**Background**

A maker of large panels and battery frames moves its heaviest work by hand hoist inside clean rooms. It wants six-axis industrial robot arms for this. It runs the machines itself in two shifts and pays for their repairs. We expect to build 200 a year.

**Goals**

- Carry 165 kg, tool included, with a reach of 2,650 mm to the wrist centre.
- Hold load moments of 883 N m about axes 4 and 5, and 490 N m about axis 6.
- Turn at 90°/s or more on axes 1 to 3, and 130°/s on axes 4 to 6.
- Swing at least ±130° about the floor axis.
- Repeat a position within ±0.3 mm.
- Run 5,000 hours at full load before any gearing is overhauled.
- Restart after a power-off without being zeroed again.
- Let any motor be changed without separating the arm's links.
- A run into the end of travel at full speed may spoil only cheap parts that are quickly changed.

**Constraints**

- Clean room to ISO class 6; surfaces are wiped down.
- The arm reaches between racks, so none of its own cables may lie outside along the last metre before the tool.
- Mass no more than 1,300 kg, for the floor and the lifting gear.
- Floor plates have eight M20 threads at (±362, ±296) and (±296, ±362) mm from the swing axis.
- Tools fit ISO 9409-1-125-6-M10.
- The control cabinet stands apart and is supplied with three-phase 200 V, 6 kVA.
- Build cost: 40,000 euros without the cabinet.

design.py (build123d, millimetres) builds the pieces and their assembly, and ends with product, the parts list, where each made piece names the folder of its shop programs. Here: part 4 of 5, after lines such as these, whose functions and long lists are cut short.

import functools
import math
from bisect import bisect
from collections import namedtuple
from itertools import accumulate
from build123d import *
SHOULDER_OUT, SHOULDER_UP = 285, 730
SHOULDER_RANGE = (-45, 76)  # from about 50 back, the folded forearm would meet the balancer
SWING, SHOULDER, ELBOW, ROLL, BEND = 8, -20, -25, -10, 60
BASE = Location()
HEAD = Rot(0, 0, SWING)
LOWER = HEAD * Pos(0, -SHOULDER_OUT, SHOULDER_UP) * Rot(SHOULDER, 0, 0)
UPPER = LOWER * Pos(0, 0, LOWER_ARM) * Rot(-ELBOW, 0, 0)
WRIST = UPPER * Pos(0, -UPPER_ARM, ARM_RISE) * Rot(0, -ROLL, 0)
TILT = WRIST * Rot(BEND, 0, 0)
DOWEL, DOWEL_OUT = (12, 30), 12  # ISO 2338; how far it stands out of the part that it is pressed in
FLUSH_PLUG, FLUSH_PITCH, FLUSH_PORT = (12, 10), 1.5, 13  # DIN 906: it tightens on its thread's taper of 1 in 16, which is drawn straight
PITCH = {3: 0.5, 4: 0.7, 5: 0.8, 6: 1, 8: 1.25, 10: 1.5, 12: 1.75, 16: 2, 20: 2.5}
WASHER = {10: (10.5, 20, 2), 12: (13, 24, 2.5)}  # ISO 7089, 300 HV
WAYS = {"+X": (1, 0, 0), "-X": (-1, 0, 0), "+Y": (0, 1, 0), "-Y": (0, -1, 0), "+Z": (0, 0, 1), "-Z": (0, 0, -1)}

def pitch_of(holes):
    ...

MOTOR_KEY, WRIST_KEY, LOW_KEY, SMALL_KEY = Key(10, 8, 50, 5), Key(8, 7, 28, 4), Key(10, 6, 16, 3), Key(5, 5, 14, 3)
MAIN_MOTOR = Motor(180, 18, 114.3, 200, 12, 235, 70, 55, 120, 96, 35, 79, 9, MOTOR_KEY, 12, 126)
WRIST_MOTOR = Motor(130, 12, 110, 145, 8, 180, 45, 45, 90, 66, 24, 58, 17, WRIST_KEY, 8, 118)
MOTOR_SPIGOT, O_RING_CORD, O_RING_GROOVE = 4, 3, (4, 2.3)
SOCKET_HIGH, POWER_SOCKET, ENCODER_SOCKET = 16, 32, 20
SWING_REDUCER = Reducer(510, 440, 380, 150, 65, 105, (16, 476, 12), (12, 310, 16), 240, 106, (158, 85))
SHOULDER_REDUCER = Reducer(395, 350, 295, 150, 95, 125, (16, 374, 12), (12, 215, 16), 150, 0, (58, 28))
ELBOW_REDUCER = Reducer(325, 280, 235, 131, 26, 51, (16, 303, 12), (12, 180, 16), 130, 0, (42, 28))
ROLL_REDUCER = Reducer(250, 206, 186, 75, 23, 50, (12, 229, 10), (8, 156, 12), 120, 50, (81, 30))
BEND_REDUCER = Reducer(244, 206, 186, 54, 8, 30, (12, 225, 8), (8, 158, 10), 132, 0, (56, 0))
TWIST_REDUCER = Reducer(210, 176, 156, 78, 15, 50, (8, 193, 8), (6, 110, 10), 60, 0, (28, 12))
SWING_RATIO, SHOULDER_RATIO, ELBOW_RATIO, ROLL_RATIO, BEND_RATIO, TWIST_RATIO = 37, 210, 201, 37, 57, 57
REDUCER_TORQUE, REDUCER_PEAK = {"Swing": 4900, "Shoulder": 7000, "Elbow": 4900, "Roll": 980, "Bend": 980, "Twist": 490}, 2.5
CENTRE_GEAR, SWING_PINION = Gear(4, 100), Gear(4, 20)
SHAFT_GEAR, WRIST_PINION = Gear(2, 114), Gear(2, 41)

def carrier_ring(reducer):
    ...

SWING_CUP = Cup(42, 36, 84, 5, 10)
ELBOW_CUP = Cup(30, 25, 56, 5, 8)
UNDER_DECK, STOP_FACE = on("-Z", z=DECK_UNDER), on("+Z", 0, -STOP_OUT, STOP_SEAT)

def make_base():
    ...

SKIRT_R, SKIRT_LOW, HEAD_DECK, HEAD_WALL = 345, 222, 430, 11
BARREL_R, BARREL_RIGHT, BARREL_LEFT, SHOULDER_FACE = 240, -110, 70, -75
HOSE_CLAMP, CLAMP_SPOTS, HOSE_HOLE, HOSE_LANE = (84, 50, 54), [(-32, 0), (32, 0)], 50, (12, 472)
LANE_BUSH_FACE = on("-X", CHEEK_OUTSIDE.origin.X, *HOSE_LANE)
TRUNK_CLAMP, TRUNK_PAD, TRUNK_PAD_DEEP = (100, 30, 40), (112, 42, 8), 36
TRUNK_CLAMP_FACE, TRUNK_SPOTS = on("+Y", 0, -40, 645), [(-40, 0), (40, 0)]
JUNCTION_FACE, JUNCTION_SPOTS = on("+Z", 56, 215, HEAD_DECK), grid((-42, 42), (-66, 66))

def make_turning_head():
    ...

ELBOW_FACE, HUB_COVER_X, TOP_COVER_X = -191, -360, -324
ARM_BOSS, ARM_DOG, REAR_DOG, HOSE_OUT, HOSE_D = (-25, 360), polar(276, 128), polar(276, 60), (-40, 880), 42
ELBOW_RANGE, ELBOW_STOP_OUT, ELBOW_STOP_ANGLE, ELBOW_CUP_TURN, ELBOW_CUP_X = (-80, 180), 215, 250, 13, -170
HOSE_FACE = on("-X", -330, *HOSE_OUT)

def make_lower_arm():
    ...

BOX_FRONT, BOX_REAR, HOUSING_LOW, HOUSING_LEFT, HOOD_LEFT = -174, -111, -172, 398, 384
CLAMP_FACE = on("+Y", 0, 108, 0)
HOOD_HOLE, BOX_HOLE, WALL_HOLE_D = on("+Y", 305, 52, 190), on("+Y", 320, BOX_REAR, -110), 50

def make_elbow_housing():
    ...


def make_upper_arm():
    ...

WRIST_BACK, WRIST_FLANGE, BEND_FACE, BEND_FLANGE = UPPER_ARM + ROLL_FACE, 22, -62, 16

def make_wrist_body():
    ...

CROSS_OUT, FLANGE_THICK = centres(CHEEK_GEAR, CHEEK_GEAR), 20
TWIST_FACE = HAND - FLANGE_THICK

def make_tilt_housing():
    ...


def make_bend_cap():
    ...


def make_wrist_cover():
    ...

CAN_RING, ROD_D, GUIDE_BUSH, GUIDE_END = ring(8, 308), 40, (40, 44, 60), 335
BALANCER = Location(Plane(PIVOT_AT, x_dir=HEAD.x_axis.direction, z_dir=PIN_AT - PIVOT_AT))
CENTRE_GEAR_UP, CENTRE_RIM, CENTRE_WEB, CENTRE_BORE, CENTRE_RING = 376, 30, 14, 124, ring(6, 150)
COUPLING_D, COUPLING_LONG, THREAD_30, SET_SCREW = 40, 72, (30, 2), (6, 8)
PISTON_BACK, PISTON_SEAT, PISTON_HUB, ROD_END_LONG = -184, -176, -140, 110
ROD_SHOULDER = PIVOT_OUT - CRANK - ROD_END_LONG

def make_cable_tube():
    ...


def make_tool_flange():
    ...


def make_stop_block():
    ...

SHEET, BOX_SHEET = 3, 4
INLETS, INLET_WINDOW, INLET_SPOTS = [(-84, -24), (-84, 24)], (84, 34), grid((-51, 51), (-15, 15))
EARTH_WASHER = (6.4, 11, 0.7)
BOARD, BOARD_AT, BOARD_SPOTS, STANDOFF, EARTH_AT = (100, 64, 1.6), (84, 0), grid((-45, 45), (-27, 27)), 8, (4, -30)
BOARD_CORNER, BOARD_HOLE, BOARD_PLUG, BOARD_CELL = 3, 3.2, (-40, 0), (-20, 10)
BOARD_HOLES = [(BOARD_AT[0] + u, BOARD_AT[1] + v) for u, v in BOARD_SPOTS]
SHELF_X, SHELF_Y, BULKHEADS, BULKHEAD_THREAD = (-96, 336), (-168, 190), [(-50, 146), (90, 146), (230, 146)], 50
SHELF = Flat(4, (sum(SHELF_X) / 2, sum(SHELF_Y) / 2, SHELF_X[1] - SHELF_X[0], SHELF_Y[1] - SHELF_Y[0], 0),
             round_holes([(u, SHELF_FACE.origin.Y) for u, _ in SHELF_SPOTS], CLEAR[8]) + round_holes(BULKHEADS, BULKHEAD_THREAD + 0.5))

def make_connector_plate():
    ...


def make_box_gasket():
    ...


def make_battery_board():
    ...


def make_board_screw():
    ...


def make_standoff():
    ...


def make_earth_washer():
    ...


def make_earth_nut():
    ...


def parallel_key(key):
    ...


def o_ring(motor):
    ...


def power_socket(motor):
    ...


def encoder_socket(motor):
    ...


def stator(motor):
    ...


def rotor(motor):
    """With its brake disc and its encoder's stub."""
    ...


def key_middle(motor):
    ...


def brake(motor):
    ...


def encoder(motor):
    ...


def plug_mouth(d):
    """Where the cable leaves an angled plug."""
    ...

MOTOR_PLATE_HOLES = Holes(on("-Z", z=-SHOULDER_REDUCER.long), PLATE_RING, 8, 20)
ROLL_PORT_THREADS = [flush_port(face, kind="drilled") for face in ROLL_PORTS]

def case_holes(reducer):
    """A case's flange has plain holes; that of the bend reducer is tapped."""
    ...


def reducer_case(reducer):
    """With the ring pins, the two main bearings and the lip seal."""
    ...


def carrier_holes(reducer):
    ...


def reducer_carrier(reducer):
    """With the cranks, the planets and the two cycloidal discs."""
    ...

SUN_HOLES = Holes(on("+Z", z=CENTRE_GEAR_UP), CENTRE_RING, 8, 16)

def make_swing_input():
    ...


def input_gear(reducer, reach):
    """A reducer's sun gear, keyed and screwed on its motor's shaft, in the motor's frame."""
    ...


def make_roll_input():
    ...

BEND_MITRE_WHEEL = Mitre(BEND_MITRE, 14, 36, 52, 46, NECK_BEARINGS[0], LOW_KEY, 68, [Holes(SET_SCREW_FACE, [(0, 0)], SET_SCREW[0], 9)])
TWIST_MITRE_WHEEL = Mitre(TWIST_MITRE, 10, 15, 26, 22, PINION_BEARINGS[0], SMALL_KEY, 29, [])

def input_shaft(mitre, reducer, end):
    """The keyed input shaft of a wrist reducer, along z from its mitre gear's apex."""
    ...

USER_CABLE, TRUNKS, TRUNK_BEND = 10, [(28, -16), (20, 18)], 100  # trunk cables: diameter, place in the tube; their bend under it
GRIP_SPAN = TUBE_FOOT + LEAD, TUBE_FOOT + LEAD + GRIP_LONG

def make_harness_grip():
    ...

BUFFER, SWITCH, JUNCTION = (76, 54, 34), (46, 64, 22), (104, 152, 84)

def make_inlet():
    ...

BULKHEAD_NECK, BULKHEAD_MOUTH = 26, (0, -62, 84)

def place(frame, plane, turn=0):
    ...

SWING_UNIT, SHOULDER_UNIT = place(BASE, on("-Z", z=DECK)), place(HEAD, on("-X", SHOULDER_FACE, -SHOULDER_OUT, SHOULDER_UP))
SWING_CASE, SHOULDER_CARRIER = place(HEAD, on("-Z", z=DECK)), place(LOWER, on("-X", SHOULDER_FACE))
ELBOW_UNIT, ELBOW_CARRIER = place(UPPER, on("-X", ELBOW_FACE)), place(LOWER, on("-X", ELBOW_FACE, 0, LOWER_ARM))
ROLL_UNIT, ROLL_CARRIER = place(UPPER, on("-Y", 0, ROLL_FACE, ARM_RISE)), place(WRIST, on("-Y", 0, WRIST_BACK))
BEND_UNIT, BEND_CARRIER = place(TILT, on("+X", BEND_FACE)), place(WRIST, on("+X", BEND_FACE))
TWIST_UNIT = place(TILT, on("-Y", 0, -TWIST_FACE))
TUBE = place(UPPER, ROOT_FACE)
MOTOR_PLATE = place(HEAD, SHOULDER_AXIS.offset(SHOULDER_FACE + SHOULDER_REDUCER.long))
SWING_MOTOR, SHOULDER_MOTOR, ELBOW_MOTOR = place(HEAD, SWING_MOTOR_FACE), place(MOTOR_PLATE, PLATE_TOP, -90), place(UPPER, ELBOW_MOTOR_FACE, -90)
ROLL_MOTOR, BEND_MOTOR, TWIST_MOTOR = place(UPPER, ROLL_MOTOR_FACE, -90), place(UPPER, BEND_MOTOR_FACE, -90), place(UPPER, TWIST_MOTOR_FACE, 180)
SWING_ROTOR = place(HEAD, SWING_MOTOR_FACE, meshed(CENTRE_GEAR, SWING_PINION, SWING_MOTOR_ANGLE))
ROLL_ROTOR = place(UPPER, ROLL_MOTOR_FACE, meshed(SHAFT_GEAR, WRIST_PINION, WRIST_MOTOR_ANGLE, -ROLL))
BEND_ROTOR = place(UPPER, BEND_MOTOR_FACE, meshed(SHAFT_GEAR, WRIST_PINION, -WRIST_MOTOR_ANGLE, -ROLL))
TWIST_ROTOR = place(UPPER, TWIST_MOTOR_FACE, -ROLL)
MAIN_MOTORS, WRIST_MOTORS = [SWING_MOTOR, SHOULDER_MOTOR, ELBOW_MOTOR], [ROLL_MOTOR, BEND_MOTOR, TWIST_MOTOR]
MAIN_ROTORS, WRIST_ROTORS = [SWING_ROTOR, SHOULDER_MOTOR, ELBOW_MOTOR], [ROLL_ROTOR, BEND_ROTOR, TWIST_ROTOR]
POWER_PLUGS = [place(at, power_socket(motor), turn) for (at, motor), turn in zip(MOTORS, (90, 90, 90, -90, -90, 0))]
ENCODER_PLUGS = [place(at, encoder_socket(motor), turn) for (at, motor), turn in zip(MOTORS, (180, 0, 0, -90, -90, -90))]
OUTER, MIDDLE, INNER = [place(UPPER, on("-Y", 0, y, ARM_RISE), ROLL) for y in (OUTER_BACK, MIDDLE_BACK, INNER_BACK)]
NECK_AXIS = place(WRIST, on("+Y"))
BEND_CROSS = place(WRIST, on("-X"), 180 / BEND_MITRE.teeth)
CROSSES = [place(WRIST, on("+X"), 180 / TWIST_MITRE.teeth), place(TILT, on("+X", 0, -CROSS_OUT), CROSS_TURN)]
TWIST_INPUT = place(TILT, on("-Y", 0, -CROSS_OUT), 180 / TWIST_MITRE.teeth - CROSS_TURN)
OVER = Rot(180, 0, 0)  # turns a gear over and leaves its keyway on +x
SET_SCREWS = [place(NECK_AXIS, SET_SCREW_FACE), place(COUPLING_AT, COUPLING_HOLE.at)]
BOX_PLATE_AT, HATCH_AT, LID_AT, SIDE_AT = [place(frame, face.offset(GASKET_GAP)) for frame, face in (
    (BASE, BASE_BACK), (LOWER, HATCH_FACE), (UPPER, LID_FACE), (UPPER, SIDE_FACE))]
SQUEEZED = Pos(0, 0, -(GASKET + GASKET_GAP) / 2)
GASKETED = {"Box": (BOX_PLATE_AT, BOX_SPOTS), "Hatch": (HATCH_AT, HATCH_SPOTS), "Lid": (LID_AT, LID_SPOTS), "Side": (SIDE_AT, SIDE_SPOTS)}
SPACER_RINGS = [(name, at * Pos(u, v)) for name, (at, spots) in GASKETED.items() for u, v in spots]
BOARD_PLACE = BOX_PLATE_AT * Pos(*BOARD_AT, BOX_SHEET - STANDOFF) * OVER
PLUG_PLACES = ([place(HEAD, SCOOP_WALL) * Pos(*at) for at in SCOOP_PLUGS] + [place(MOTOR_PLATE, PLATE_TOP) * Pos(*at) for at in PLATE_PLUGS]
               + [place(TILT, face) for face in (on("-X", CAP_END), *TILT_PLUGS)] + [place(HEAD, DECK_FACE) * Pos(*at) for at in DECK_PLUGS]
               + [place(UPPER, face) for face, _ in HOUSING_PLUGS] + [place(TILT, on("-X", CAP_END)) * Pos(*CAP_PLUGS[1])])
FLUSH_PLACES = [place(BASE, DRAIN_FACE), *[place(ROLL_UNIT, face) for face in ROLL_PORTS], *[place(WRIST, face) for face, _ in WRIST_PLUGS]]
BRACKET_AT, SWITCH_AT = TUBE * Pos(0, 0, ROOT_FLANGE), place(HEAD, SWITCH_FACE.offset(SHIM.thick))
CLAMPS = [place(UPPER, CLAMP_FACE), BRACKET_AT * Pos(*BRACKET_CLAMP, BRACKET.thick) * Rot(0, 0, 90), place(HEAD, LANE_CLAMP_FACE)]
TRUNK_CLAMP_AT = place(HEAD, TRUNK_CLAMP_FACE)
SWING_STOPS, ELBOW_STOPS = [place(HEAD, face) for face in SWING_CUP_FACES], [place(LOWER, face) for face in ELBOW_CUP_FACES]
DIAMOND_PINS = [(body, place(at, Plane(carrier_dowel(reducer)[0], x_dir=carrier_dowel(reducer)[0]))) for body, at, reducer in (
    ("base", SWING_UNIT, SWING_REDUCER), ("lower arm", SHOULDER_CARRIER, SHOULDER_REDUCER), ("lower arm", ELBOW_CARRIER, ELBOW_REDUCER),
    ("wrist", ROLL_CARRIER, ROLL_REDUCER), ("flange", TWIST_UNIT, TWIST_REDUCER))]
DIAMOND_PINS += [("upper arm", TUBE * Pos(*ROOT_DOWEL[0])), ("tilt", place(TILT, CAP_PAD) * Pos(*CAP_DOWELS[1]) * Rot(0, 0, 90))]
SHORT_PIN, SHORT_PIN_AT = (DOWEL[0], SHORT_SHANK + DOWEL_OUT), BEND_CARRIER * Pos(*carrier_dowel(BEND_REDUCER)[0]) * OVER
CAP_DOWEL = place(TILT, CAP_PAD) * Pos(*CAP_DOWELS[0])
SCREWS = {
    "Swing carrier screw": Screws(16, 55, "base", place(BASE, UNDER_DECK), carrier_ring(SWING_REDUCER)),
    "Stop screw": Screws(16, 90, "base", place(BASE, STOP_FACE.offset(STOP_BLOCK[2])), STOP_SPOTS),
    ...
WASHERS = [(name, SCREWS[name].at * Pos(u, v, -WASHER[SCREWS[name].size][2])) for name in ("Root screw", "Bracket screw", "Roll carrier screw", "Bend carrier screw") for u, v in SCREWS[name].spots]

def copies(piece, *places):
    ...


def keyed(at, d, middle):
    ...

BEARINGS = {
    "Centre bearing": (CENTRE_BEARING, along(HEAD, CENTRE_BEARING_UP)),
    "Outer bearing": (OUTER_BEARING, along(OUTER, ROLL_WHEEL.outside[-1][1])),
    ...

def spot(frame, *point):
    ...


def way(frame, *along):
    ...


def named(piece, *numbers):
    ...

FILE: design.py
def first(*pieces):
    return [f"{piece}-1" for piece in pieces]


def set_of(*names):
    """Every copy of these screws."""
    return [f"{name}-{n + 1}" for name in names for n in range(len(SCREWS[name].spots))]


def limiters(gasket_name):
    return [f"Spacer ring-{n + 1}" for n, (name, _) in enumerate(SPACER_RINGS) if name == gasket_name]


def washers(screw_name):
    size = SCREWS[screw_name].size
    return [f"Washer {size}-{n + 1}" for n, name in enumerate(name for name, _ in WASHERS if SCREWS[name].size == size) if name == screw_name]


def made(material, finish, *names):
    return {name: {"folder": name.lower().replace(" ", "_"), "material": material, "finish": finish} for name in names}


def bought(name, finish, material, grams, *threads):
    return {"bought": name, "finish": finish, "material": material, "grams": grams, **({"threads": [t for group in threads for t in group]} if threads else {})}


def thread(male, d, pitch, at, z0, z1):
    return [{"male": male, "d": d, "pitch": pitch, "from": spot(Location(at), 0, 0, z0), "to": spot(Location(at), 0, 0, z1)}]


def taps(holes):
    return [t for u, v in holes.spots for t in thread(False, holes.d, pitch_of(holes), Location(holes.at) * Pos(u, v), 0, -holes.deep)]


def reducer_parts(axis, reducer, ratio, grams, case=(), gear=()):
    name = f"cycloidal reducer {ratio}:1, {REDUCER_TORQUE[axis]} N m, with main bearings and lip seal, {reducer.flange} across"
    return {f"{axis} reducer {part}": bought(name, "polished steel", "alloy steel 42CrMo4", g, *threads)
            for part, g, threads in zip(("case", "carrier", "input"), grams, (case, [taps(carrier_holes(reducer))], gear))}


def motor_parts(size, motor, name, grams):
    threads = [[thread(True, POWER_SOCKET, 1.5, power_socket(motor), 0, -14)], [thread(False, motor.end_screw, PITCH[motor.end_screw], Plane.XY, -motor.reach, 2.5 * motor.end_screw - motor.reach)],
               [], [thread(True, ENCODER_SOCKET, 1, encoder_socket(motor), 0, -14)]]
    return {f"{size} {part}": bought(name, "steel" if part == "rotor" else "black paint", "steel C45", g, *t) for part, g, t in zip(("stator", "rotor", "brake", "encoder"), grams, threads)}


def bearing_parts(name):
    bore, outside, wide = BEARINGS[name][0]
    grams = 0.0044 * (outside ** 2 - bore ** 2) * wide
    return {f"{name} {kind} ring": bought(f"sealed ball bearing {bore} x {outside} x {wide}, C3", "steel", "bearing steel 100Cr6", round(grams * share)) for kind, share in (("inner", 0.3), ("outer", 0.7))}


WHITE, DARK, BLACK = "#f4f4f6 paint", "#4a4a42 paint", "black paint"
SPRINGS = "Outer spring", "Middle spring", "Inner spring"
ROD_END = "PTFE-lined rod end 30, female M30 x 2, 100 kN"
PIECES = {
    **made("cast iron", WHITE, "Base"),
    **made("ductile iron", WHITE, "Turning head", "Lower arm", "Wrist body", "Tilt housing", "Bend cap", "Balancer can", "Balancer cap"),
    **made("aluminium A356", WHITE, "Elbow housing", "Upper arm", "Wrist cover"),
    **made("aluminium 6061-T6", WHITE, "Motor plate"),
    **made("stainless steel 304", "stainless steel", "Tool flange", "Connector plate", "Switch shim"),
    **made("case-hardening steel 16MnCr5", "steel", "Swing pinion", "Wrist pinion", "Roll gear", "Bend gear", "Cheek gear"),
    **made("alloy steel 42CrMo4", "steel", "Outer shaft", "Middle shaft", "Inner shaft", "Bend pinion shaft", "Twist pinion shaft", "Cross shaft"),
    **made("alloy steel 42CrMo4", "chrome", "Piston rod"),
    **made("steel C45", "steel", "Centre gear", "Coupling", "Bearing spacer", "Bearing sleeve", "Piston", "Cable tube"),
    **made("steel C45", "blackened steel", "Trunnion", "Crank pin", "Crank sleeve", "Target post", "Stop block", "End washer", "Small washer", "Gear washer", "Bearing retainer", "Middle retainer", "Outer retainer"),
    **made("spring steel", "blackened steel", *SPRINGS),
    **made("aluminium 5052-H32", WHITE, "Hub cover", "Top cover"),
    **made("aluminium 5052-H32", DARK, "Hatch cover", "Front lid", "Side plate"),
    **made("mild steel S235", BLACK, "Harness shelf"),
    **made("mild steel S235", WHITE, "Hose bracket", "Swing stop", "Elbow stop"),
    **made("foam", "black rubber", "Box gasket", "Hatch gasket", "Lid gasket", "Side gasket"),
    **made("FR4", "green plastic", "Battery board"),
    **made("phosphor bronze", "bronze", "Steady ring"),
    **reducer_parts("Swing", SWING_REDUCER, SWING_RATIO, (46000, 84000, 11000), gear=[taps(SUN_HOLES)]),
    **reducer_parts("Shoulder", SHOULDER_REDUCER, SHOULDER_RATIO, (36000, 62000, 1500), [taps(MOTOR_PLATE_HOLES)]),
    **reducer_parts("Elbow", ELBOW_REDUCER, ELBOW_RATIO, (20000, 34000, 1700)),
    **reducer_parts("Roll", ROLL_REDUCER, ROLL_RATIO, (5400, 11000, 900), [taps(port) for port in ROLL_PORT_THREADS]),
    **reducer_parts("Bend", BEND_REDUCER, BEND_RATIO, (4400, 10000, 1100), [taps(case_holes(BEND_REDUCER))]),
    **reducer_parts("Twist", TWIST_REDUCER, TWIST_RATIO, (3900, 7600, 300)),
    **motor_parts("Main", MAIN_MOTOR, "AC servo motor 200 V 5.5 kW, 35 N m, 4000 rpm, with 24 V brake and absolute encoder", (17000, 7000, 4500, 700)),
    **motor_parts("Wrist", WRIST_MOTOR, "AC servo motor 200 V 1.8 kW, 11.5 N m, 4000 rpm, with 24 V brake and absolute encoder", (6600, 2600, 1500, 300)),
    "Main O-ring": {"bought": f"ORING {MAIN_MOTOR.o_ring - O_RING_CORD}x{O_RING_CORD}"},
    "Wrist O-ring": {"bought": f"ORING {WRIST_MOTOR.o_ring - O_RING_CORD}x{O_RING_CORD}"},
    **{name: bought(f"parallel key DIN 6885-{3 if key == LOW_KEY else 1} {key.wide} x {key.high} x {key.long}", "steel", "steel C45", round(0.007 * key.wide * key.high * key.long))
       for name, key in (("Main key", MOTOR_KEY), ("Wrist key", WRIST_KEY), ("Low key", LOW_KEY), ("Small key", SMALL_KEY))},
    **{piece: sizes for name in BEARINGS for piece, sizes in bearing_parts(name).items()},
    "Bend mitre": bought("ground zerol mitre gear, module 2.5, 32 teeth, hardened, bore 36 H7 with keyway", "steel", "case-hardening steel 16MnCr5", 595, taps(BEND_MITRE_WHEEL.holes[0])),
    "Twist mitre": bought("ground zerol mitre gear, module 2, 24 teeth, hardened, bore 15 H7 with keyway", "steel", "case-hardening steel 16MnCr5", 155),
    "Tube seal": bought("lip seal FKM 100 x 125 x 12", "black rubber", "rubber FKM", 60),
    "Roll seal": bought("lip seal FKM 63 x 85 x 10", "black rubber", "rubber FKM", 30),
    "Tilt seal": bought("lip seal FKM 80 x 100 x 10", "black rubber", "rubber FKM", 35),
    "Guide bush": bought("PTFE-lined plain bush 40 x 44 x 60", "bronze", "phosphor bronze", 130),
    "Trunnion bush": bought("PTFE-lined flanged bush 40 x 44 x 27", "bronze", "phosphor bronze", 70),
    "Rod end": bought(ROD_END, "steel", "steel C45", 960, thread(False, *THREAD_30, Plane.XY, -ROD_END_LONG, -63)),
    "Rod end ball": bought(ROD_END, "steel", "bearing steel 100Cr6", 120),
    "Buffer": bought("urethane buffer on a steel plate 76 x 54 x 34", "black plastic", "steel C45", 350),
    "Screw plug": bought("grease plug M12 with sealing collar", "blackened steel", "steel C45", 40, thread(True, 12, PITCH[12], Plane.XY, 0, -12)),
    "Flush plug": bought("taper grease plug DIN 906 M12 x 1.5", "zinc steel", "steel C45", 6, thread(True, FLUSH_PLUG[0], FLUSH_PITCH, Plane.XY, 0, -FLUSH_PLUG[1])),
    "Grommet": bought("hose grommet 42 for a 50 hole", "black rubber", "rubber NBR", 25),
    "Cable grommet": bought("push-in cable grommet 10 for a 50 hole", "black rubber", "rubber NBR", 35),
    "Blind grommet": bought("push-in blind grommet for a 50 hole", "black rubber", "rubber NBR", 36),
    "Breather": bought("push-in breather with a felt filter for a 40 hole", "black rubber", "rubber NBR", 24),
    "Harness grip": bought("split rubber cable insert 88 for two cables, 28 and 20", "black rubber", "rubber NBR", 170),
    "Trunk clamp": bought("split twin cable clamp with rubber inserts and two pegs, 28 and 20", "black plastic", "PA6", 105),
    "Hose bush": bought("hose bush 42 for a 50 hole", "black plastic", "PA6", 30),
    "Hose clamp": bought("conduit end clamp 42", "black plastic", "PA6", 170),
    "Hose guide": bought("conduit clamp 42", "black plastic", "PA6", 160),
    "Overtravel switch": bought("inductive overtravel switch 24 V 0.2 A, two channels", "black plastic", "PA6", 130),
    "Junction box": bought("junction box with cable glands and plug-in terminals 250 V 80 A", "black plastic", "PA6", 1200),
    "Inlet": bought("keyed modular panel connector 500 V 80 A, with signal contacts and earth", "grey paint", "aluminium A380", 320),
    "Power plug": bought("keyed angled motor plug M32, 250 V 80 A", "black paint", "aluminium A380", 150, thread(False, POWER_SOCKET, 1.5, Plane.XY, -12, 0)),
    "Encoder plug": bought("keyed angled encoder plug M20, 10 poles, 50 V 1 A", "black paint", "aluminium A380", 50, thread(False, ENCODER_SOCKET, 1, Plane.XY, -12, 0)),
    "Bulkhead plug": bought("keyed angled bulkhead connector M50, 250 V 75 A", "#14162c paint", "aluminium A380", 900, thread(True, BULKHEAD_THREAD, 1.5, Plane.XY, 0, -BULKHEAD_NECK)),
    "User socket": bought("keyed panel socket M50, 24 poles, 24 V 2 A", "nickel", "aluminium A380", 200, thread(True, BULKHEAD_THREAD, 1.5, Plane.XY, 0, -BULKHEAD_NECK)),
    "Bulkhead nut": bought("lock nut M50 x 1.5", "nickel", "brass C360", 56, thread(False, BULKHEAD_THREAD, 1.5, Plane.XY, 0, 7)),
    "Standoff": {"bought": f"STANDOFF M3x{STANDOFF}"},
    "Board screw": {"bought": "ISO7045 M3x6"},
    "Retainer screw": {"bought": "ISO7380 M4x8", "finish": "blackened steel"},
    "Earth washer": bought("toothed lock washer DIN 6798 A 6.4", "zinc steel", "spring steel", 0.3),
    "Spacer ring": bought("spacer ring 6.4 x 10 x 2.5", "zinc steel", "mild steel S235", 0.9),
    "Earth nut": {"bought": "ISO4032 M6"},
    **{name: bought("hardened diamond locating pin {} x {}, shank p6, head e7".format(*sizes), "steel", "bearing steel 100Cr6", grams)
       for name, sizes, grams in (("Diamond pin", DOWEL, 21), ("Short diamond pin", SHORT_PIN, 14))},
    "Dowel": {"bought": "ISO2338 {}x{}".format(*DOWEL)},
    "Swing stop screw": {"bought": f"ISO4762 M{SWING_CUP.screw}x{2 * SWING_CUP.screw}", "finish": "blackened steel"},
    "Elbow stop screw": {"bought": f"ISO4762 M{ELBOW_CUP.screw}x{2 * ELBOW_CUP.screw}", "finish": "blackened steel"},
    "Set screw": {"bought": "ISO4026 M{}x{}".format(*SET_SCREW), "finish": "blackened steel"},
    "Gear screw": {"bought": "ISO4762 M5x12", "finish": "blackened steel"},
    "Blanking screw": {"bought": "ISO4762 M8x12", "finish": "zinc steel"},
    **{f"Washer {size}": {"bought": f"ISO7089 M{size}", "finish": "blackened steel"} for size in WASHER},
    **{name: {"bought": f"ISO4762 M{s.size}x{s.long}", "finish": "blackened steel"} for name, s in SCREWS.items()},
}
PIECES["Piston"]["threads"] = thread(False, *THREAD_30, Plane.XY, PISTON_BACK, PISTON_HUB)
PIECES["Piston rod"]["threads"] = thread(True, *THREAD_30, Plane.XY, PISTON_BACK + 4, PISTON_HUB - 4) + thread(True, *THREAD_30, Plane.XY, ROD_SHOULDER + 4, ROD_SHOULDER + 42)


def motor_case(size, *numbers):
    return [copy for part in ("stator", "brake", "encoder", "O-ring") for copy in named(f"{size} {part}", *numbers)]


def inner(bearing, *numbers):
    return named(f"{bearing} bearing inner ring", *numbers)


def outer(bearing, *numbers):
    return named(f"{bearing} bearing outer ring", *numbers)


BODIES = {
    "base": first("Base", "Flush plug"),
    "head": first("Turning head", "Swing reducer case", "Shoulder reducer case", "Tube seal", "Motor plate", "Overtravel switch", "Switch shim", "Junction box") + named("Buffer", 1, 2) + motor_case("Main", 1, 2)
            + named("Power plug", 1, 2) + named("Encoder plug", 1, 2) + named("Screw plug", 1, 2, 3, 4, 8, 9) + named("Trunnion", 1, 2) + outer("Centre")
            + named("Swing stop", 1, 2) + named("Swing stop screw", 1, 2) + ["Hose guide-2", "Hose bush-2", "Trunk clamp-1"],
    "centre gear": first("Centre gear", "Swing reducer input") + inner("Centre"),
    "swing rotor": first("Main rotor", "Main key", "Swing pinion", "End washer"),
    "shoulder rotor": ["Main rotor-2", "Main key-2", "Shoulder reducer input-1"],
    "balancer": first("Balancer can", "Balancer cap", "Guide bush", "Breather", *SPRINGS) + named("Trunnion bush", 1, 2),
    "rod": first("Piston rod", "Piston", "Rod end"),

    "lower arm": first("Lower arm", "Shoulder reducer carrier", "Elbow reducer carrier", "Crank pin", "Crank sleeve", "Rod end ball", "Hub cover", "Grommet", "Top cover", "Hose bush", "Hatch cover", "Hatch gasket")
                 + ["End washer-2"] + named("Elbow stop", 1, 2) + named("Elbow stop screw", 1, 2) + named("Blanking screw", 1, 2, 3, 4) + named("Target post", 1, 2) + limiters("Hatch"),
    "upper arm": first("Elbow housing", "Upper arm", "Elbow reducer case", "Roll reducer case", "Front lid", "Lid gasket", "Side plate", "Side gasket", "User socket", "Harness shelf", "Hose clamp")
                 + first("Cable grommet", "Blind grommet", "Hose bracket", "Hose guide", "Middle retainer", "Outer retainer", "Roll seal") + named("Flush plug", 2, 3) + named("Screw plug", 10, 11, 12, 13) + limiters("Lid") + limiters("Side")
                 + motor_case("Main", 3) + motor_case("Wrist", 1, 2, 3) + named("Power plug", 3, 4, 5, 6) + named("Encoder plug", 3, 4, 5, 6)
                 + named("Bulkhead plug", 1, 2, 3) + named("Bulkhead nut", 1, 2, 3, 4) + outer("Outer") + outer("Middle"),
    "elbow rotor": ["Main rotor-3", "Main key-3", "Elbow reducer input-1"],
    "roll rotor": first("Wrist rotor", "Wrist key", "Wrist pinion", "Small washer"),
    "roll shaft": first("Outer shaft", "Roll gear", "Roll reducer input") + named("Low key", 1, 2) + inner("Outer"),
    "wrist": first("Wrist body", "Roll reducer carrier", "Bend reducer carrier", "Short diamond pin", "Bearing sleeve", "Bearing retainer") + named("Retainer screw", 1, 2, 3)
             + named("Flush plug", 4, 5) + outer("Middle", 2, 3) + outer("Cross", 1, 2) + inner("Tilt"),
    "bend rotor": ["Wrist rotor-2", "Wrist key-2", "Wrist pinion-2", "Small washer-2"],
    "bend shaft": first("Middle shaft", "Bend gear", "Bend pinion shaft", "Bearing spacer", "Bend mitre", "Set screw") + named("Low key", 3, 4) + inner("Middle", 1, 2, 3) + outer("Pinion", 1, 2),
    "bend input": ["Bend reducer input-1", "Bend mitre-2", "Low key-5"],
    "tilt": first("Tilt housing", "Bend cap", "Wrist cover", "Bend reducer case", "Twist reducer case", "Tilt seal", "Dowel") + outer("Tilt") + outer("Cross", 3, 4) + named("Screw plug", 5, 6, 7, 14)
            + ["Bearing retainer-2"] + named("Retainer screw", 4, 5, 6),
    "twist shaft": first("Coupling", "Inner shaft", "Steady ring", "Twist pinion shaft", "Twist mitre", "Small key", "Gear washer", "Gear screw") + ["Wrist rotor-3", "Set screw-2"] + named("Wrist key", 3, 4) + inner("Pinion", 1, 2),
    "first cross shaft": ["Cross shaft-1", "Twist mitre-2", "Cheek gear-1", "Gear washer-2", "Gear screw-2"] + named("Small key", 2, 5) + inner("Cross", 1, 2),
    "second cross shaft": ["Cross shaft-2", "Twist mitre-3", "Cheek gear-2", "Gear washer-3", "Gear screw-3"] + named("Small key", 3, 6) + inner("Cross", 3, 4),
    "twist input": ["Twist reducer input-1", "Twist mitre-4", "Small key-4"],
    "flange": first("Tool flange", "Twist reducer carrier"),
}
for screw_name, screw_set in SCREWS.items():
    BODIES[screw_set.body] += set_of(screw_name) + washers(screw_name)
for number, (body, _) in enumerate(DIAMOND_PINS, 1):
    BODIES[body] += named("Diamond pin", number)

# A bearing's inner ring is pressed on, and its outer ring slides in
PRESSED = {
    "Base-1": first("Cable tube"),
    "Connector plate-1": named("Standoff", 1, 2, 3, 4),
    "Turning head-1": ["Tube seal-1", "Hose bush-2"],
    "Swing reducer input-1": inner("Centre"),
    "Balancer can-1": named("Trunnion bush", 1, 2) + first("Breather"),
    "Balancer cap-1": first("Guide bush"),
    "Lower arm-1": first("Hose bush"),
    "Elbow housing-1": first("Cable grommet", "Blind grommet") + ["Diamond pin-6"],
    "Upper arm-1": first("Roll seal"),
    "Cable tube-1": first("Harness grip"),
    "Wrist body-1": inner("Tilt") + first("Short diamond pin"),
    "Tilt housing-1": first("Tilt seal", "Dowel") + ["Diamond pin-7"],
    "Inner shaft-1": first("Coupling"),
    "Outer shaft-1": first("Roll gear", "Roll reducer input") + inner("Outer"),
    "Middle shaft-1": first("Bend gear") + inner("Middle"),
    "Bend pinion shaft-1": inner("Middle", 2, 3),
    "Twist pinion shaft-1": inner("Pinion", 1, 2),
    "Bend reducer input-1": ["Bend mitre-2"],
    "Cross shaft-1": ["Twist mitre-2"] + inner("Cross", 1, 2),
    "Cross shaft-2": ["Twist mitre-3"] + inner("Cross", 3, 4),
    "Twist reducer input-1": ["Twist mitre-4"],
    **{f"{axis} reducer carrier-1": named("Diamond pin", number) for number, axis in enumerate(("Swing", "Shoulder", "Elbow", "Roll", "Twist"), 1)},
}
# The hose bush holds by barbs, which aren't drawn
JOINS = [[copy, seat, "press"] for seat, pressed in PRESSED.items() for copy in pressed] + [["Grommet-1", "Hub cover-1", "snap"], ["Steady ring-1", "Inner shaft-1", "glue"]]


# ---------------------------------------------------------------- joints and drives
def hinge(name, fixed, moves, at, axis=(0, 0, 1), limits=None, posed=0):
    return {"name": name, "type": "hinge", "on": fixed, "moves": moves, "at": spot(at, 0, 0, 0), "axis": way(at, *axis), **({"range": [a - posed for a in limits]} if limits else {})}


def spins(body, fixed, at):
    return hinge(body, fixed, body, at)


JOINTS = [
    hinge("swing", "base", "head", HEAD, limits=(-150, 150), posed=SWING),  # the cups meet the stop block 2 degrees further on
    hinge("shoulder", "head", "lower arm", LOWER * Pos(SHOULDER_FACE, 0, 0), (1, 0, 0), SHOULDER_RANGE, SHOULDER),
    hinge("elbow", "lower arm", "upper arm", UPPER * Pos(ELBOW_FACE, 0, 0), (-1, 0, 0), ELBOW_RANGE, ELBOW),  # the controller counts -130 to 225 from the level
    hinge("roll", "upper arm", "wrist", WRIST * Pos(0, WRIST_BACK, 0), (0, -1, 0), (-360, 360), ROLL),
    hinge("bend", "wrist", "tilt", TILT, (1, 0, 0), (-130, 130), BEND),
    hinge("twist", "tilt", "flange", TWIST_UNIT, limits=(-360, 360)),
    hinge("balancer", "head", "balancer", BALANCER, (1, 0, 0)),
    {"name": "rod", "type": "slide", "on": "balancer", "moves": "rod", "at": spot(BALANCER, 0, 0, GUIDE_END), "axis": way(BALANCER, 0, 0, 1)},
    spins("centre gear", "head", HEAD * Pos(0, 0, CENTRE_GEAR_UP)), spins("swing rotor", "head", SWING_MOTOR), spins("shoulder rotor", "head", SHOULDER_MOTOR),
    spins("elbow rotor", "upper arm", ELBOW_MOTOR), spins("roll shaft", "upper arm", OUTER), spins("roll rotor", "upper arm", ROLL_MOTOR),
    spins("bend input", "wrist", BEND_CROSS), spins("bend shaft", "wrist", NECK_AXIS), spins("bend rotor", "upper arm", BEND_MOTOR),
    spins("twist input", "tilt", TWIST_INPUT), spins("second cross shaft", "tilt", CROSSES[1]), spins("first cross shaft", "wrist", CROSSES[0]), spins("twist shaft", "wrist", NECK_AXIS),
]


def geared(follows, drive, ratio, *between):
    return {"follows": follows, "drive": drive, "ratio": ratio, "between": list(between)}


def reduced(follows, axis, ratio, output="carrier"):
    return {**geared(follows, axis.lower(), ratio, f"{axis} reducer input-1", f"{axis} reducer {output}-1"), "unit": True}


SWING_STAGE, WRIST_STAGE = CENTRE_GEAR.teeth / SWING_PINION.teeth, SHAFT_GEAR.teeth / WRIST_PINION.teeth
# The wrist is coupled: the bend and twist motors also turn by a share of roll, and the twist motor by a share of bend.
COUPLES = [
    reduced("centre gear", "Swing", -SWING_RATIO), geared("swing rotor", "centre gear", -SWING_STAGE, "Swing pinion-1", "Centre gear-1"),
    reduced("shoulder rotor", "Shoulder", SHOULDER_RATIO), reduced("elbow rotor", "Elbow", ELBOW_RATIO),
    reduced("roll shaft", "Roll", ROLL_RATIO), geared("roll rotor", "roll shaft", WRIST_STAGE, "Wrist pinion-1", "Roll gear-1"),
    reduced("bend input", "Bend", BEND_RATIO, "case"), geared("bend shaft", "bend input", -1, "Bend mitre-1", "Bend mitre-2"),
    geared("bend rotor", "bend shaft", -WRIST_STAGE, "Wrist pinion-2", "Bend gear-1"),
    reduced("twist input", "Twist", TWIST_RATIO), geared("second cross shaft", "twist input", -1, "Twist mitre-3", "Twist mitre-4"),
    geared("first cross shaft", "second cross shaft", -1, "Cheek gear-1", "Cheek gear-2"), geared("twist shaft", "first cross shaft", -1, "Twist mitre-1", "Twist mitre-2"),
]
MOTOR_TORQUE, EFFICIENCY = {"Main": (35, 62), "Wrist": (11.5, 28.7)}, 0.85  # rated, and at the amplifier's current limit


def drive(joint, size, number, ratio, speed, **coupled):
    """The controller keeps the mean torque within the reducer's rating, and the peak within what it takes to start and stop."""
    rated, peak = (round(min(torque * ratio * EFFICIENCY, times * REDUCER_TORQUE[joint.title()])) for torque, times in zip(MOTOR_TORQUE[size], (1, REDUCER_PEAK)))
    return {"joint": joint, "by": [f"{size} stator-{number}", f"{size} rotor-{number}"], "rated": rated, "peak": peak, "speed": speed, "brake": True, **coupled}


# With the payload at its allowed offset, weight asks 4.2 kN m of the elbow. The balancer takes 5 off the shoulder at full reach, and leaves at most 5.4 in front and 5.6 behind.
# The speeds are the top speeds; where a move lifts the load, the controller keeps to the motor's power.
DRIVES = [
    drive("swing", "Main", 1, SWING_RATIO * SWING_STAGE, 110), drive("shoulder", "Main", 2, SHOULDER_RATIO, 110), drive("elbow", "Main", 3, ELBOW_RATIO, 110),
    drive("roll", "Wrist", 1, ROLL_RATIO * WRIST_STAGE, 175), drive("bend", "Wrist", 2, BEND_RATIO * WRIST_STAGE, 145, **{"with": "roll"}),
    drive("twist", "Wrist", 3, TWIST_RATIO, 240, **{"with": "roll"}),  # it turns with bend too
]
SHOW = [
    {"move": {"swing": -45, "shoulder": 62, "elbow": 30, "bend": -4}, "seconds": 1.3},
    {"move": {"swing": -20, "shoulder": 20, "elbow": 35, "bend": 20, "twist": 90}, "seconds": 1},
    {"move": {"swing": 110, "shoulder": 10, "elbow": 45, "roll": 105, "bend": -20, "twist": 180}, "seconds": 1.5},
    {"move": {"swing": 110, "shoulder": 55, "elbow": 30, "roll": 15, "bend": 0, "twist": 180}, "seconds": 1},
    {"move": {"swing": 0, "shoulder": 0, "elbow": 0, "roll": 0, "bend": 0, "twist": 0}, "seconds": 1.4},
]

# ---------------------------------------------------------------- cables
FRAMES = {"base": BASE, "head": HEAD, "lower arm": LOWER, "upper arm": UPPER}
UP, DOWN, LEFT, RIGHT, BACK, AHEAD = (WAYS[name] for name in ("+Z", "-Z", "+X", "-X", "+Y", "-Y"))


def run(body, *stops):
    """Places on one body, each a point and a heading."""
    return [[body, spot(FRAMES[body], *point), way(FRAMES[body], *Vector(heading).normalized())] for point, heading in stops]


def into(body, at, point, heading):
    return [[body, spot(at, *point), way(at, *heading)]]


def power(n):
    return into("head" if n < 3 else "upper arm", POWER_PLUGS[n - 1], plug_mouth(POWER_SOCKET), RIGHT)


def signal(n):
    return into("head" if n < 3 else "upper arm", ENCODER_PLUGS[n - 1], plug_mouth(ENCODER_SOCKET), RIGHT)


def cable(d, *parts, finish="black rubber"):
    return {"d": d, "finish": finish, "through": [stop for part in parts for stop in part]}


# The trunks lie untwisted at the swing's zero, with 4 of slack between grip and clamp. They are drawn taut
def trunk(inlet):
    """From an inlet through the grip, up the cable tube to the clamp on the head, and in a half circle down into the junction box."""
    (d, x), (_, long, high) = TRUNKS[inlet], TRUNK_CLAMP
    enter, leave = (TRUNK_CLAMP_FACE.origin + (x, high / 2, z) for z in (-long / 2, long / 2))
    gland = JUNCTION_FACE.origin + (x, TRUNK_GLANDS, JUNCTION[2])
    fall = Vector(gland.X, gland.Y, leave.Z)
    crown = (leave + fall) / 2 + (0, 0, (fall - leave).length / 2)
    return cable(d, into("base", BOX_PLATE_AT, (*INLETS[inlet], INLET_BACK), DOWN), run("base", ((x, TRUNK_BEND, GRIP_SPAN[0] - TRUNK_BEND), AHEAD), *[((x, 0, z), UP) for z in GRIP_SPAN]),
                 run("head", (enter, UP), (leave, UP), (crown, fall - leave), (fall, DOWN), (gland, DOWN)))


def from_bulkhead(n, x, y):
    return run("upper arm", ((BULKHEADS[n][0] + x, BULKHEADS[n][1] + y, SHELF_Z + BULKHEAD_NECK), UP))


def to_bulkhead(n):
    x, y = BULKHEADS[n]
    start = CLAMP_FACE.origin + Vector(12 * (n - 1), HOSE_CLAMP[2] / 2, -HOSE_CLAMP[1] / 2)
    return cable(HOSE_CABLES[n], run("upper arm", (start, DOWN), (((start.X + x) / 2, 212, -112), (x - start.X, 130, -135)), ((x, 270, -205), DOWN), ((x, y - BULKHEAD_MOUTH[1], SHELF_Z - BULKHEAD_MOUTH[2]), AHEAD)))


HOSE_CABLES = 14, 16, 15
TRUNK_GLANDS = -35  # from the middle of the junction box's lid
BOX_LID, SHELF_Z, INLET_BACK = HEAD_DECK + JUNCTION[2], HOUSING_LOW - SHELF.thick, BOX_SHEET - 24
CABLES = [
    trunk(0), trunk(1),
    cable(3, into("base", BOARD_PLACE, (*BOARD_PLUG, 10), UP), into("base", BOX_PLATE_AT, (-20, 16, -62), RIGHT), into("base", BOX_PLATE_AT, (INLETS[1][0] + 28, INLETS[1][1], INLET_BACK), UP)),
    cable(4, into("base", BOX_PLATE_AT, (*EARTH_AT, BOX_SHEET - SCREWS["Earth screw"].long), DOWN), into("base", BOX_PLATE_AT, (INLETS[0][0] + 28, INLETS[0][1], INLET_BACK), UP), finish="green rubber"),
    cable(14, run("head", ((108, 250, 480), LEFT)), power(1)),
    cable(8, run("head", ((96, 200, BOX_LID), UP)), signal(1)),
    cable(14, run("head", ((90, 139, 490), AHEAD), ((92, 40, 600), (0, -1, 1)), ((150, -100, 715), (1, -1, 0.4))), power(2)),
    cable(8, run("head", ((104, 139, 455), AHEAD), ((104, 20, 500), AHEAD), ((250, -110, 560), (1, -0.5, 0)), ((434, -193, 650), UP)), signal(2), finish="grey rubber"),
    cable(6, run("head", ((14, 139, 504), AHEAD), ((-34, 100, 496), (-1, -0.2, -0.3)), ((-200, 78, 438), (-1, -0.1, 0)), ((-405, -120, 442), AHEAD), ((-408, -365, 513), UP))),
    # Beside the elbow the hose passes through the joint's axis, outside the lower arm, and crosses over it only where the arm never comes
    cable(HOSE_D, run("head", ((28, 139, HOSE_LANE[1]), AHEAD)), *[into("head", CLAMPS[2], (0, y, HOSE_CLAMP[2] / 2), BACK) for y in (-25, 25)],
          run("head", (LANE_BUSH_FACE.origin, RIGHT), ((-588, -96, 566), (0, -1, 0.87)), ((-582, -178, 637), (0.12, -1, 0.87)), ((-440, -SHOULDER_OUT, SHOULDER_UP), LEFT)),
          run("lower arm", ((HUB_COVER_X - 8, 0, 0), LEFT), ((-235, 0, 140), UP), ((-215, 10, 560), UP), ((-205, -32, 752), UP), ((HOSE_FACE.origin.X, *HOSE_OUT), RIGHT),
              ((-470, 0, 995), (-0.2, 0.3, 1))),
          run("upper arm", ((-490, 0, 0), UP), ((-505, -80, 195), (-0.1, -0.6, 1))), *[into("upper arm", CLAMPS[1], (0, y, HOSE_CLAMP[2] / 2), AHEAD) for y in (25, -25)],
          run("upper arm", ((-215, -190, 355), (1, 0.1, 0.7)), ((-120, -110, 415), (0.4, 1, 0.2)), ((-105, 35, 390), (0.1, 1, -0.5)), ((-90, 135, 210), (0.5, 0.1, -1)),
              ((0, 135, 25), DOWN), ((0, 135, -HOSE_CLAMP[1] / 2 + 5), DOWN))),
    to_bulkhead(0), to_bulkhead(1), to_bulkhead(2),
    cable(14, from_bulkhead(0, 0, 0), run("upper arm", ((60, 200, -60), (1, 0.2, 0.4))), power(3)),
    cable(9, from_bulkhead(1, 10, 8), run("upper arm", ((215, 225, 30), (1, 0.3, 1)), ((252, 235, 130), UP)), power(4)),
    cable(9, from_bulkhead(1, -4, 12), run("upper arm", ((215, 245, 10), (1, 0.3, 1)), ((268, 240, 260), UP)), power(5)),
    cable(9, from_bulkhead(1, -10, 0), run("upper arm", ((60, 215, 40), (-0.5, 0.5, 1)), ((-105, 220, 200), UP), ((-105, 220, 300), UP)), power(6)),
    cable(7, from_bulkhead(2, 8, -8), signal(3)),
    cable(7, from_bulkhead(2, 8, 8), run("upper arm", ((235, 300, 110), UP)), signal(4)),
    cable(7, from_bulkhead(2, -4, 10), run("upper arm", ((200, 315, 60), UP), ((195, 315, 260), UP)), signal(5)),
    cable(7, from_bulkhead(2, -10, -2), run("upper arm", ((120, 380, 120), (-0.5, 0.3, 1)), ((30, 410, 280), UP)), signal(6)),
    cable(USER_CABLE, from_bulkhead(2, 12, 0), run("upper arm", ((290, 260, 0), (0.2, 0.2, 1)), ((305, 200, 150), (0, -1, 0.6)), *[(HOOD_HOLE.offset(y).origin, AHEAD) for y in (6, -2)]),
          into("upper arm", SIDE_AT, (0, 0, SHEET - BULKHEAD_NECK), UP)),
]


# ---------------------------------------------------------------- order of assembly
def put(pieces, frame=None, *moves):
    """The moves, in that frame, lead from the pieces' place outward."""
    pieces = [pieces] if isinstance(pieces, str) else pieces
    if frame is None:
        return {"put": pieces}
    moves = [way(frame, *(move if isinstance(move, tuple) else (0, 0, move))) for move in moves]
    return {"put": pieces, "path": moves} if len(moves) > 1 else {"put": pieces, "from": list(Vector(moves[0]).normalized()), "travel": round(math.hypot(*moves[0]))}


def screw_in(name, travel=None):
    return put(set_of(name), SCREWS[name].at, travel or SCREWS[name].long + 10)


def screw_down(name):
    """Screws with their washers."""
    return [put(washers(name), SCREWS[name].at, 12), screw_in(name)]


def diamond(number):
    return put(f"Diamond pin-{number}", DIAMOND_PINS[number - 1][1], DOWEL[1])


def flush(*numbers):
    return [put(f"Flush plug-{n}", FLUSH_PLACES[n - 1], 16) for n in numbers]


def cups(name, places):
    return [put(f"{piece}-{n}", at, travel) for n, at in enumerate(places, 1) for piece, travel in ((name, 20), (f"{name} screw", 100))]


def lay(name):
    """A gasket with its spacer rings."""
    return [put(pieces, GASKETED[name][0], 20) for pieces in (f"{name} gasket-1", limiters(name))]


def group(name, *steps):
    return {"group": name, "steps": list(steps)}


def bearing(name, *numbers):
    return inner(name, *numbers) + outer(name, *numbers)


def unit(axis, loose_input=False):
    return first(f"{axis} reducer case", f"{axis} reducer carrier") + ([] if loose_input else first(f"{axis} reducer input"))


def motor_group(name, size, number, rotor_at, *more):
    """A motor with its O-ring and key, and what sits on its shaft."""
    return group(name, put([f"{size} {part}-{number}" for part in ("stator", "rotor", "brake", "encoder")]), put(f"{size} O-ring-{number}", rotor_at, -90),
                 put(f"{size} key-{number}", rotor_at, (30, 0, 0)), *more)


def cross_group(n, at):
    return group(f"cross shaft {n}", put(f"Cross shaft-{n}"), put(bearing("Cross", 2 * n - 1), at, -60), put(bearing("Cross", 2 * n), at, 50),
                 put(named("Small key", n + 1, n + 4), at, (20, 0, 0)), put(f"Twist mitre-{n + 1}", at, -40))


ORDER = [
    put("Base-1"), put("Cable tube-1", BASE, -450), put("Harness grip-1", BASE, -180), put("Stop block-1", BASE, 60), screw_in("Stop screw"), *flush(1),
    group("swing reducer", put(unit("Swing")), diamond(1), put("Centre gear-1", HEAD, 60), screw_in("Centre gear screw"), put(bearing("Centre"), HEAD, 30)),
    group("head", put("Turning head-1"), put("Tube seal-1", HEAD, -260), put("@swing reducer", HEAD, -260), screw_in("Swing case screw", 120), *cups("Swing stop", SWING_STOPS)),
    put("@head", HEAD, 300), screw_in("Swing carrier screw", 170),
    motor_group("swing motor", "Main", 1, SWING_ROTOR, put("Swing pinion-1", SWING_ROTOR, -80), put("End washer-1", SWING_ROTOR, -20), screw_in("Swing pinion screw")),
    put("@swing motor", SWING_MOTOR, 120), screw_in("Swing motor screw", 300),
    put(named("Screw plug", 1, 2), PLUG_PLACES[0], 20), put(named("Screw plug", 8, 9), HEAD, 20), put("Junction box-1", HEAD, 20), screw_in("Junction screw", 100),
    put("Hose guide-2", HEAD, 20), screw_in("Tray clamp screw", 70), put("Hose bush-2", HEAD, (-30, 0, 0)), screw_in("Ledge screw"),
    put("Buffer-1", HEAD, 5, (0, -80, 0)), screw_in("Buffer screw", 60), put("Buffer-2", HEAD, 20), screw_in("Rear buffer screw", 60),
    put("Switch shim-1", SWITCH_AT, 20), put("Overtravel switch-1", SWITCH_AT, 20), screw_in("Switch screw", 50),
    # The input gears of shoulder and elbow come loose: they are screwed on their motors first, and enter the reducers with them
    group("shoulder reducer", put(unit("Shoulder", loose_input=True)), diamond(2)),
    put("@shoulder reducer", MOTOR_PLATE, 160), screw_in("Shoulder case screw", 80), put("Motor plate-1", MOTOR_PLATE, 20), screw_in("Motor plate screw"),
    motor_group("shoulder motor", "Main", 2, SHOULDER_MOTOR, put("Shoulder reducer input-1", SHOULDER_MOTOR, -80), screw_in("Shoulder input screw", 100)),
    put("@shoulder motor", SHOULDER_MOTOR, 160), screw_in("Shoulder motor screw", 300), put(named("Screw plug", 3, 4), MOTOR_PLATE, 20),
    put("Lower arm-1", HEAD, (-41.5, 0, 0), (0, 0, 600)), screw_in("Shoulder carrier screw", 330),     # Each target post goes in with its screw, as the cheek is close behind; they are tightened with the arm upright
    *[step for n in (1, 2) for step in (group(f"target {n}", put(f"Target post-{n}"), put(f"Target screw-{n}", SCREWS["Target screw"].at, 50)), put(f"@target {n}", LOWER, (-20, 0, 0)))],
    *cups("Elbow stop", ELBOW_STOPS), put(named("Blanking screw", 1, 2, 3, 4), LOWER, (20, 0, 0)), screw_in("Brace pad screw"),
    # The balancer is really closed on a press, and pinned with the arm upright and a jack behind the piston, through the breather's hole
    group("balancer cap", put("Balancer cap-1"), put("Guide bush-1", BALANCER, 70)),
    group("balancer", put("Piston rod-1"), put("Piston-1", BALANCER, -60), put(first(*SPRINGS), BALANCER, 590), put("@balancer cap", BALANCER, 160),
          put(first("Rod end", "Rod end ball"), BALANCER, 50), put("Balancer can-1", BALANCER, -590), screw_in("Balancer screw"), put("Trunnion bush-1", BALANCER, (30, 0, 0)), put("Trunnion bush-2", BALANCER, (-30, 0, 0))),
    put("@balancer", BALANCER, -200, (0, 500, 0)), put("Trunnion-1", HEAD, (60, 0, 0)), put("Trunnion-2", HEAD, (-60, 0, 0)), screw_in("Left trunnion screw"), screw_in("Right trunnion screw"),
    put("Crank pin-1", HEAD, (-90, 0, 0), 400), put(set_of("Crank head screw"), HEAD, (-90, 0, 0), 400),
    put("Crank sleeve-1", HEAD, (215, 0, 0), 400), put("End washer-2", HEAD, (215, 0, 0), 400), screw_in("Crank pin screw"), put("Breather-1", BALANCER, -20),
    # elbow housing and upper arm, on a bench
    motor_group("elbow motor", "Main", 3, ELBOW_MOTOR, put("Elbow reducer input-1", ELBOW_MOTOR, -80), screw_in("Elbow input screw", 160)),
    motor_group("roll motor", "Wrist", 1, ROLL_ROTOR, put("Wrist pinion-1", ROLL_ROTOR, -50), put("Small washer-1", ROLL_ROTOR, -20), screw_in("Roll pinion screw")),
    motor_group("bend motor", "Wrist", 2, BEND_ROTOR, put("Wrist pinion-2", BEND_ROTOR, -50), put("Small washer-2", BEND_ROTOR, -20), screw_in("Bend pinion screw")),
    group("inner shaft", put("Inner shaft-1"), put("Steady ring-1", INNER, 520), put("Wrist key-4", INNER, (20, 0, 0)), put("Coupling-1", INNER, -40)),
    motor_group("twist motor", "Wrist", 3, TWIST_ROTOR, put("@inner shaft", INNER, 50), put("Set screw-2", SET_SCREWS[1], 20)),
    group("middle shaft", put("Middle shaft-1"), put("Low key-3", MIDDLE, (20, 0, 0)), put("Bend gear-1", MIDDLE, -40), put("Middle retainer-1", MIDDLE, -30), put(bearing("Middle"), MIDDLE, -20)),
    group("outer shaft", put("Outer shaft-1"), put(bearing("Outer"), OUTER, -70), put("Outer retainer-1", OUTER, -60), put("Low key-1", OUTER, (20, 0, 0)), put("Roll gear-1", OUTER, -50)),
    group("roll reducer", put(unit("Roll")), diamond(4)),
    group("upper arm", put("Upper arm-1"), put("Roll seal-1", TUBE, 50), put("@outer shaft", TUBE, -840), screw_in("Outer retainer screw", 70), put("Low key-2", OUTER, (10, 0, 0), 40),
          put("@roll reducer", TUBE, 40), screw_in("Roll case screw"), *flush(2, 3)),
    group("shelf", put("Harness shelf-1"), put(named("Bulkhead plug", 1, 2, 3), UPPER, -30), put(named("Bulkhead nut", 1, 2, 3), UPPER, 30)),
    group("side plate", put("Side plate-1"), put("User socket-1", SIDE_AT, 30), put("Bulkhead nut-4", SIDE_AT, -30)),
    group("elbow reducer", put(unit("Elbow", loose_input=True)), diamond(3)),
    group("elbow", put("Elbow housing-1"), put(first("Cable grommet", "Blind grommet"), UPPER, (0, 20, 0)), *[put(f"Screw plug-{n}", PLUG_PLACES[n - 1], 20) for n in (10, 11, 12, 13)],
          put("@elbow reducer", ELBOW_UNIT, 260), screw_in("Elbow case screw"), put("@elbow motor", ELBOW_MOTOR, 420), screw_in("Elbow motor screw", 400),
          put("@roll motor", ROLL_MOTOR, 160), screw_in("Roll motor screw", 260), put("@bend motor", BEND_MOTOR, 160), screw_in("Bend motor screw", 260),
          put("@middle shaft", MIDDLE, 150), screw_in("Middle retainer screw", 120), diamond(6), put("@upper arm", TUBE, 980), *screw_down("Root screw"),
          put("Hose bracket-1", TUBE, 12, (-100, 0, 0)), *screw_down("Bracket screw"), put("Hose guide-1", TUBE, 20), screw_in("Hose guide screw", 70),
          put("@twist motor", TWIST_MOTOR, 1080), screw_in("Twist motor screw", 260),
          put("Hose clamp-1", UPPER, (0, 90, 0)), screw_in("Hose clamp screw", 70), put("@shelf", UPPER, -60), screw_in("Shelf screw")),
    put("@elbow", UPPER, (200, 0, 0)), screw_in("Elbow carrier screw", 170),
    # the wrist's groups, on a bench
    group("twist pinion", put("Twist pinion shaft-1"), put(bearing("Pinion", 2), NECK_AXIS, -200)),
    group("bend pinion", put("Bend pinion shaft-1"), put(bearing("Middle", 3), NECK_AXIS, -130), put("Bearing spacer-1", NECK_AXIS, -120), put(bearing("Middle", 2), NECK_AXIS, -60),
          put("Low key-4", NECK_AXIS, (20, 0, 0)), put("@twist pinion", NECK_AXIS, 240), put(bearing("Pinion", 1), NECK_AXIS, -45), put("Small key-1", NECK_AXIS, (40, 0, 0))),
    cross_group(1, CROSSES[0]), cross_group(2, CROSSES[1]),
    group("bend reducer", put(unit("Bend")), put("Low key-5", BEND_CROSS, (4, 0, 0), -60), put("Bend mitre-2", BEND_CROSS, -60)),
    group("twist input", put("Twist reducer input-1"), put("Small key-4", TWIST_INPUT, (30, 0, 0)), put("Twist mitre-4", TWIST_INPUT, -40)),
    group("twist reducer", put(unit("Twist", loose_input=True)), put("@twist input", TWIST_INPUT, -TWIST_REDUCER.long), diamond(5)),
    group("tilt housing", put("Tilt housing-1"), put("Tilt seal-1", TILT, (60, 0, 0)), put("@cross shaft 2", TILT, (110, 0, 0)), put("Dowel-1", CAP_DOWEL, DOWEL[1]), diamond(7)),
    group("wrist body", put("Wrist body-1"), put("Short diamond pin-1", SHORT_PIN_AT, SHORT_PIN[1]), put("@bend pinion", NECK_AXIS, 280), put("Bend mitre-1", WRIST, (0, -61, 0), (-120, 0, 0)), put("Set screw-1", WRIST, 30),
          put("Twist mitre-1", WRIST, (0, -34, 0), (-110, 0, 0)), put("Gear washer-1", WRIST, (0, -10, 0), (-110, 0, 0)), put("Gear screw-1", WRIST, (0, -110, 0)),
          put("@cross shaft 1", WRIST, (90, 0, 0)), put("Bearing sleeve-1", NECK_AXIS, 130), *flush(4, 5)),
    # The bare wrist body is slid on the two splines and screwed down while its screws are free; the rest is built on it
    put("@wrist body", WRIST, (0, -60, 0)),
    *[put(copy, SCREWS["Roll carrier screw"].at, out, (u, v, 0)) for pieces, out in ((washers("Roll carrier screw"), 3), (set_of("Roll carrier screw"), 47))
      for copy, (u, v) in zip(pieces, carrier_ring(ROLL_REDUCER))],
    put("@bend reducer", WRIST, (-60, 0, 0)), *screw_down("Bend carrier screw"), put("@tilt housing", TILT, (230, 0, 0)), put(bearing("Tilt"), TILT, (50, 0, 0)),
    put(named("Bearing retainer", 1, 2), TILT, (30, 0, 0)), put(named("Retainer screw", *range(1, 7)), TILT, (30, 0, 0)),
    put("Cheek gear-1", TILT, (30, 0, 0)), put("Cheek gear-2", TILT, (30, 0, 0)), put(named("Gear washer", 2, 3), TILT, (20, 0, 0)), put(named("Gear screw", 2, 3), TILT, (20, 0, 0)),
    put("Wrist cover-1", TILT, (20, 0, 0)), screw_in("Wrist cover screw"),
    put("Bend cap-1", TILT, (-50, 0, 0)), screw_in("Bend case screw"), screw_in("Bend cap screw"), *[put(f"Screw plug-{n}", PLUG_PLACES[n - 1], 20) for n in (5, 6, 7, 14)],
    put("@twist reducer", TWIST_UNIT, 60), screw_in("Twist case screw"), put("Tool flange-1", TWIST_UNIT, 20), screw_in("Flange screw"),
    # harness and covers
    put("Trunk clamp-1", TRUNK_CLAMP_AT, 20), screw_in("Trunk clamp screw"),
    *[put(f"{kind} plug-{n + 1}", at, 16) for kind, places in (("Power", POWER_PLUGS), ("Encoder", ENCODER_PLUGS)) for n, at in enumerate(places)],
    group("hub cover", put("Hub cover-1"), put("Grommet-1", LOWER, (-20, 0, 0))), put("@hub cover", LOWER, (-20, 0, 0)), screw_in("Hub cover screw"),
    put("Top cover-1", LOWER, (-20, 0, 0)), screw_in("Top cover screw"), put("Hose bush-1", LOWER, (-30, 0, 0)),
    *lay("Hatch"), put("Hatch cover-1", HATCH_AT, 20), screw_in("Hatch screw"),
    *lay("Lid"), put("Front lid-1", LID_AT, 20), screw_in("Lid screw"),
    *lay("Side"), put("@side plate", SIDE_AT, 40), screw_in("Side plate screw"),
    group("connector plate", put("Connector plate-1"), put(named("Standoff", 1, 2, 3, 4), BOX_PLATE_AT, 20), put("Battery board-1", BOARD_PLACE, 20), put(named("Board screw", 1, 2, 3, 4), BOARD_PLACE, 20),
          put(named("Inlet", 1, 2), BOX_PLATE_AT, 30), screw_in("Inlet screw", 40), screw_in("Earth screw"),
          put("Earth washer-1", BOX_PLATE_AT, -20), put("Earth nut-1", BOX_PLATE_AT, -20)),
    *lay("Box"), put("@connector plate", BOX_PLATE_AT, 40), screw_in("Connector plate screw"),
]


if __name__ == "__main__":
    assembly = Compound(children=[
        BASE * make_base(),  # Base-1
        HEAD * make_turning_head(),  # Turning head-1
        LOWER * make_lower_arm(),  # Lower arm-1
        UPPER * make_elbow_housing(),  # Elbow housing-1
        TUBE * make_upper_arm(),  # Upper arm-1
        WRIST * make_wrist_body(),  # Wrist body-1
        TILT * make_tilt_housing(),  # Tilt housing-1
        TILT * make_bend_cap(),  # Bend cap-1
        TILT * make_wrist_cover(),  # Wrist cover-1
        TWIST_UNIT * make_tool_flange(),  # Tool flange-1
        # base
        BASE * make_cable_tube(),  # Cable tube-1
        BASE * make_harness_grip(),  # Harness grip-1
        place(BASE, STOP_FACE) * make_stop_block(),  # Stop block-1
        BOX_PLATE_AT * make_connector_plate(),  # Connector plate-1
        BOX_PLATE_AT * SQUEEZED * make_box_gasket(),  # Box gasket-1
        *copies(make_inlet(), *[BOX_PLATE_AT * Pos(*at, BOX_SHEET) for at in INLETS]),  # Inlet

        *copies(make_standoff(), *[BOX_PLATE_AT * Pos(*at, BOX_SHEET) * OVER for at in BOARD_HOLES]),  # Standoff
        BOARD_PLACE * make_battery_board(),  # Battery board-1
        *copies(make_board_screw(), *[BOARD_PLACE * Pos(*at, BOARD[2]) for at in BOARD_SPOTS]),  # Board screw
        BOX_PLATE_AT * Pos(*EARTH_AT) * OVER * make_earth_washer(),  # Earth washer-1
        BOX_PLATE_AT * Pos(*EARTH_AT, -EARTH_WASHER[2]) * OVER * make_earth_nut(),  # Earth nut-1
        # reducers
        SWING_CASE * reducer_case(SWING_REDUCER),  # Swing reducer case-1
        SWING_UNIT * reducer_carrier(SWING_REDUCER),  # Swing reducer carrier-1
        HEAD * make_swing_input(),  # Swing reducer input-1
        SHOULDER_UNIT * reducer_case(SHOULDER_REDUCER),  # Shoulder reducer case-1
        SHOULDER_CARRIER * reducer_carrier(SHOULDER_REDUCER),  # Shoulder reducer carrier-1
        SHOULDER_MOTOR * input_gear(SHOULDER_REDUCER, 142),  # Shoulder reducer input-1
        ELBOW_UNIT * reducer_case(ELBOW_REDUCER),  # Elbow reducer case-1
        ELBOW_CARRIER * reducer_carrier(ELBOW_REDUCER),  # Elbow reducer carrier-1
        ELBOW_MOTOR * input_gear(ELBOW_REDUCER, 200),  # Elbow reducer input-1
        ROLL_UNIT * reducer_case(ROLL_REDUCER),  # Roll reducer case-1
        ROLL_CARRIER * reducer_carrier(ROLL_REDUCER),  # Roll reducer carrier-1
        ROLL_CARRIER * make_roll_input(),  # Roll reducer input-1
        BEND_UNIT * reducer_case(BEND_REDUCER),  # Bend reducer case-1
        BEND_CARRIER * reducer_carrier(BEND_REDUCER),  # Bend reducer carrier-1
        BEND_CROSS * input_shaft(BEND_MITRE_WHEEL, BEND_REDUCER, 116),  # Bend reducer input-1
        TWIST_UNIT * reducer_case(TWIST_REDUCER),  # Twist reducer case-1
        TWIST_UNIT * reducer_carrier(TWIST_REDUCER),  # Twist reducer carrier-1
        TWIST_INPUT * input_shaft(TWIST_MITRE_WHEEL, TWIST_REDUCER, TWIST_FACE - CROSS_OUT - TWIST_REDUCER.room[1] - 1),  # Twist reducer input-1
        # motors
        *copies(stator(MAIN_MOTOR), *MAIN_MOTORS),  # Main stator
        *copies(rotor(MAIN_MOTOR), *MAIN_ROTORS),  # Main rotor
        *copies(brake(MAIN_MOTOR), *MAIN_MOTORS),  # Main brake
        *copies(encoder(MAIN_MOTOR), *MAIN_MOTORS),  # Main encoder
        *copies(o_ring(MAIN_MOTOR), *[at * Pos(0, 0, O_RING_GROOVE[1] / 2) for at in MAIN_MOTORS]),  # Main O-ring
        *copies(parallel_key(MOTOR_KEY), *[keyed(at, MAIN_MOTOR.shaft, key_middle(MAIN_MOTOR)) for at in MAIN_ROTORS]),  # Main key
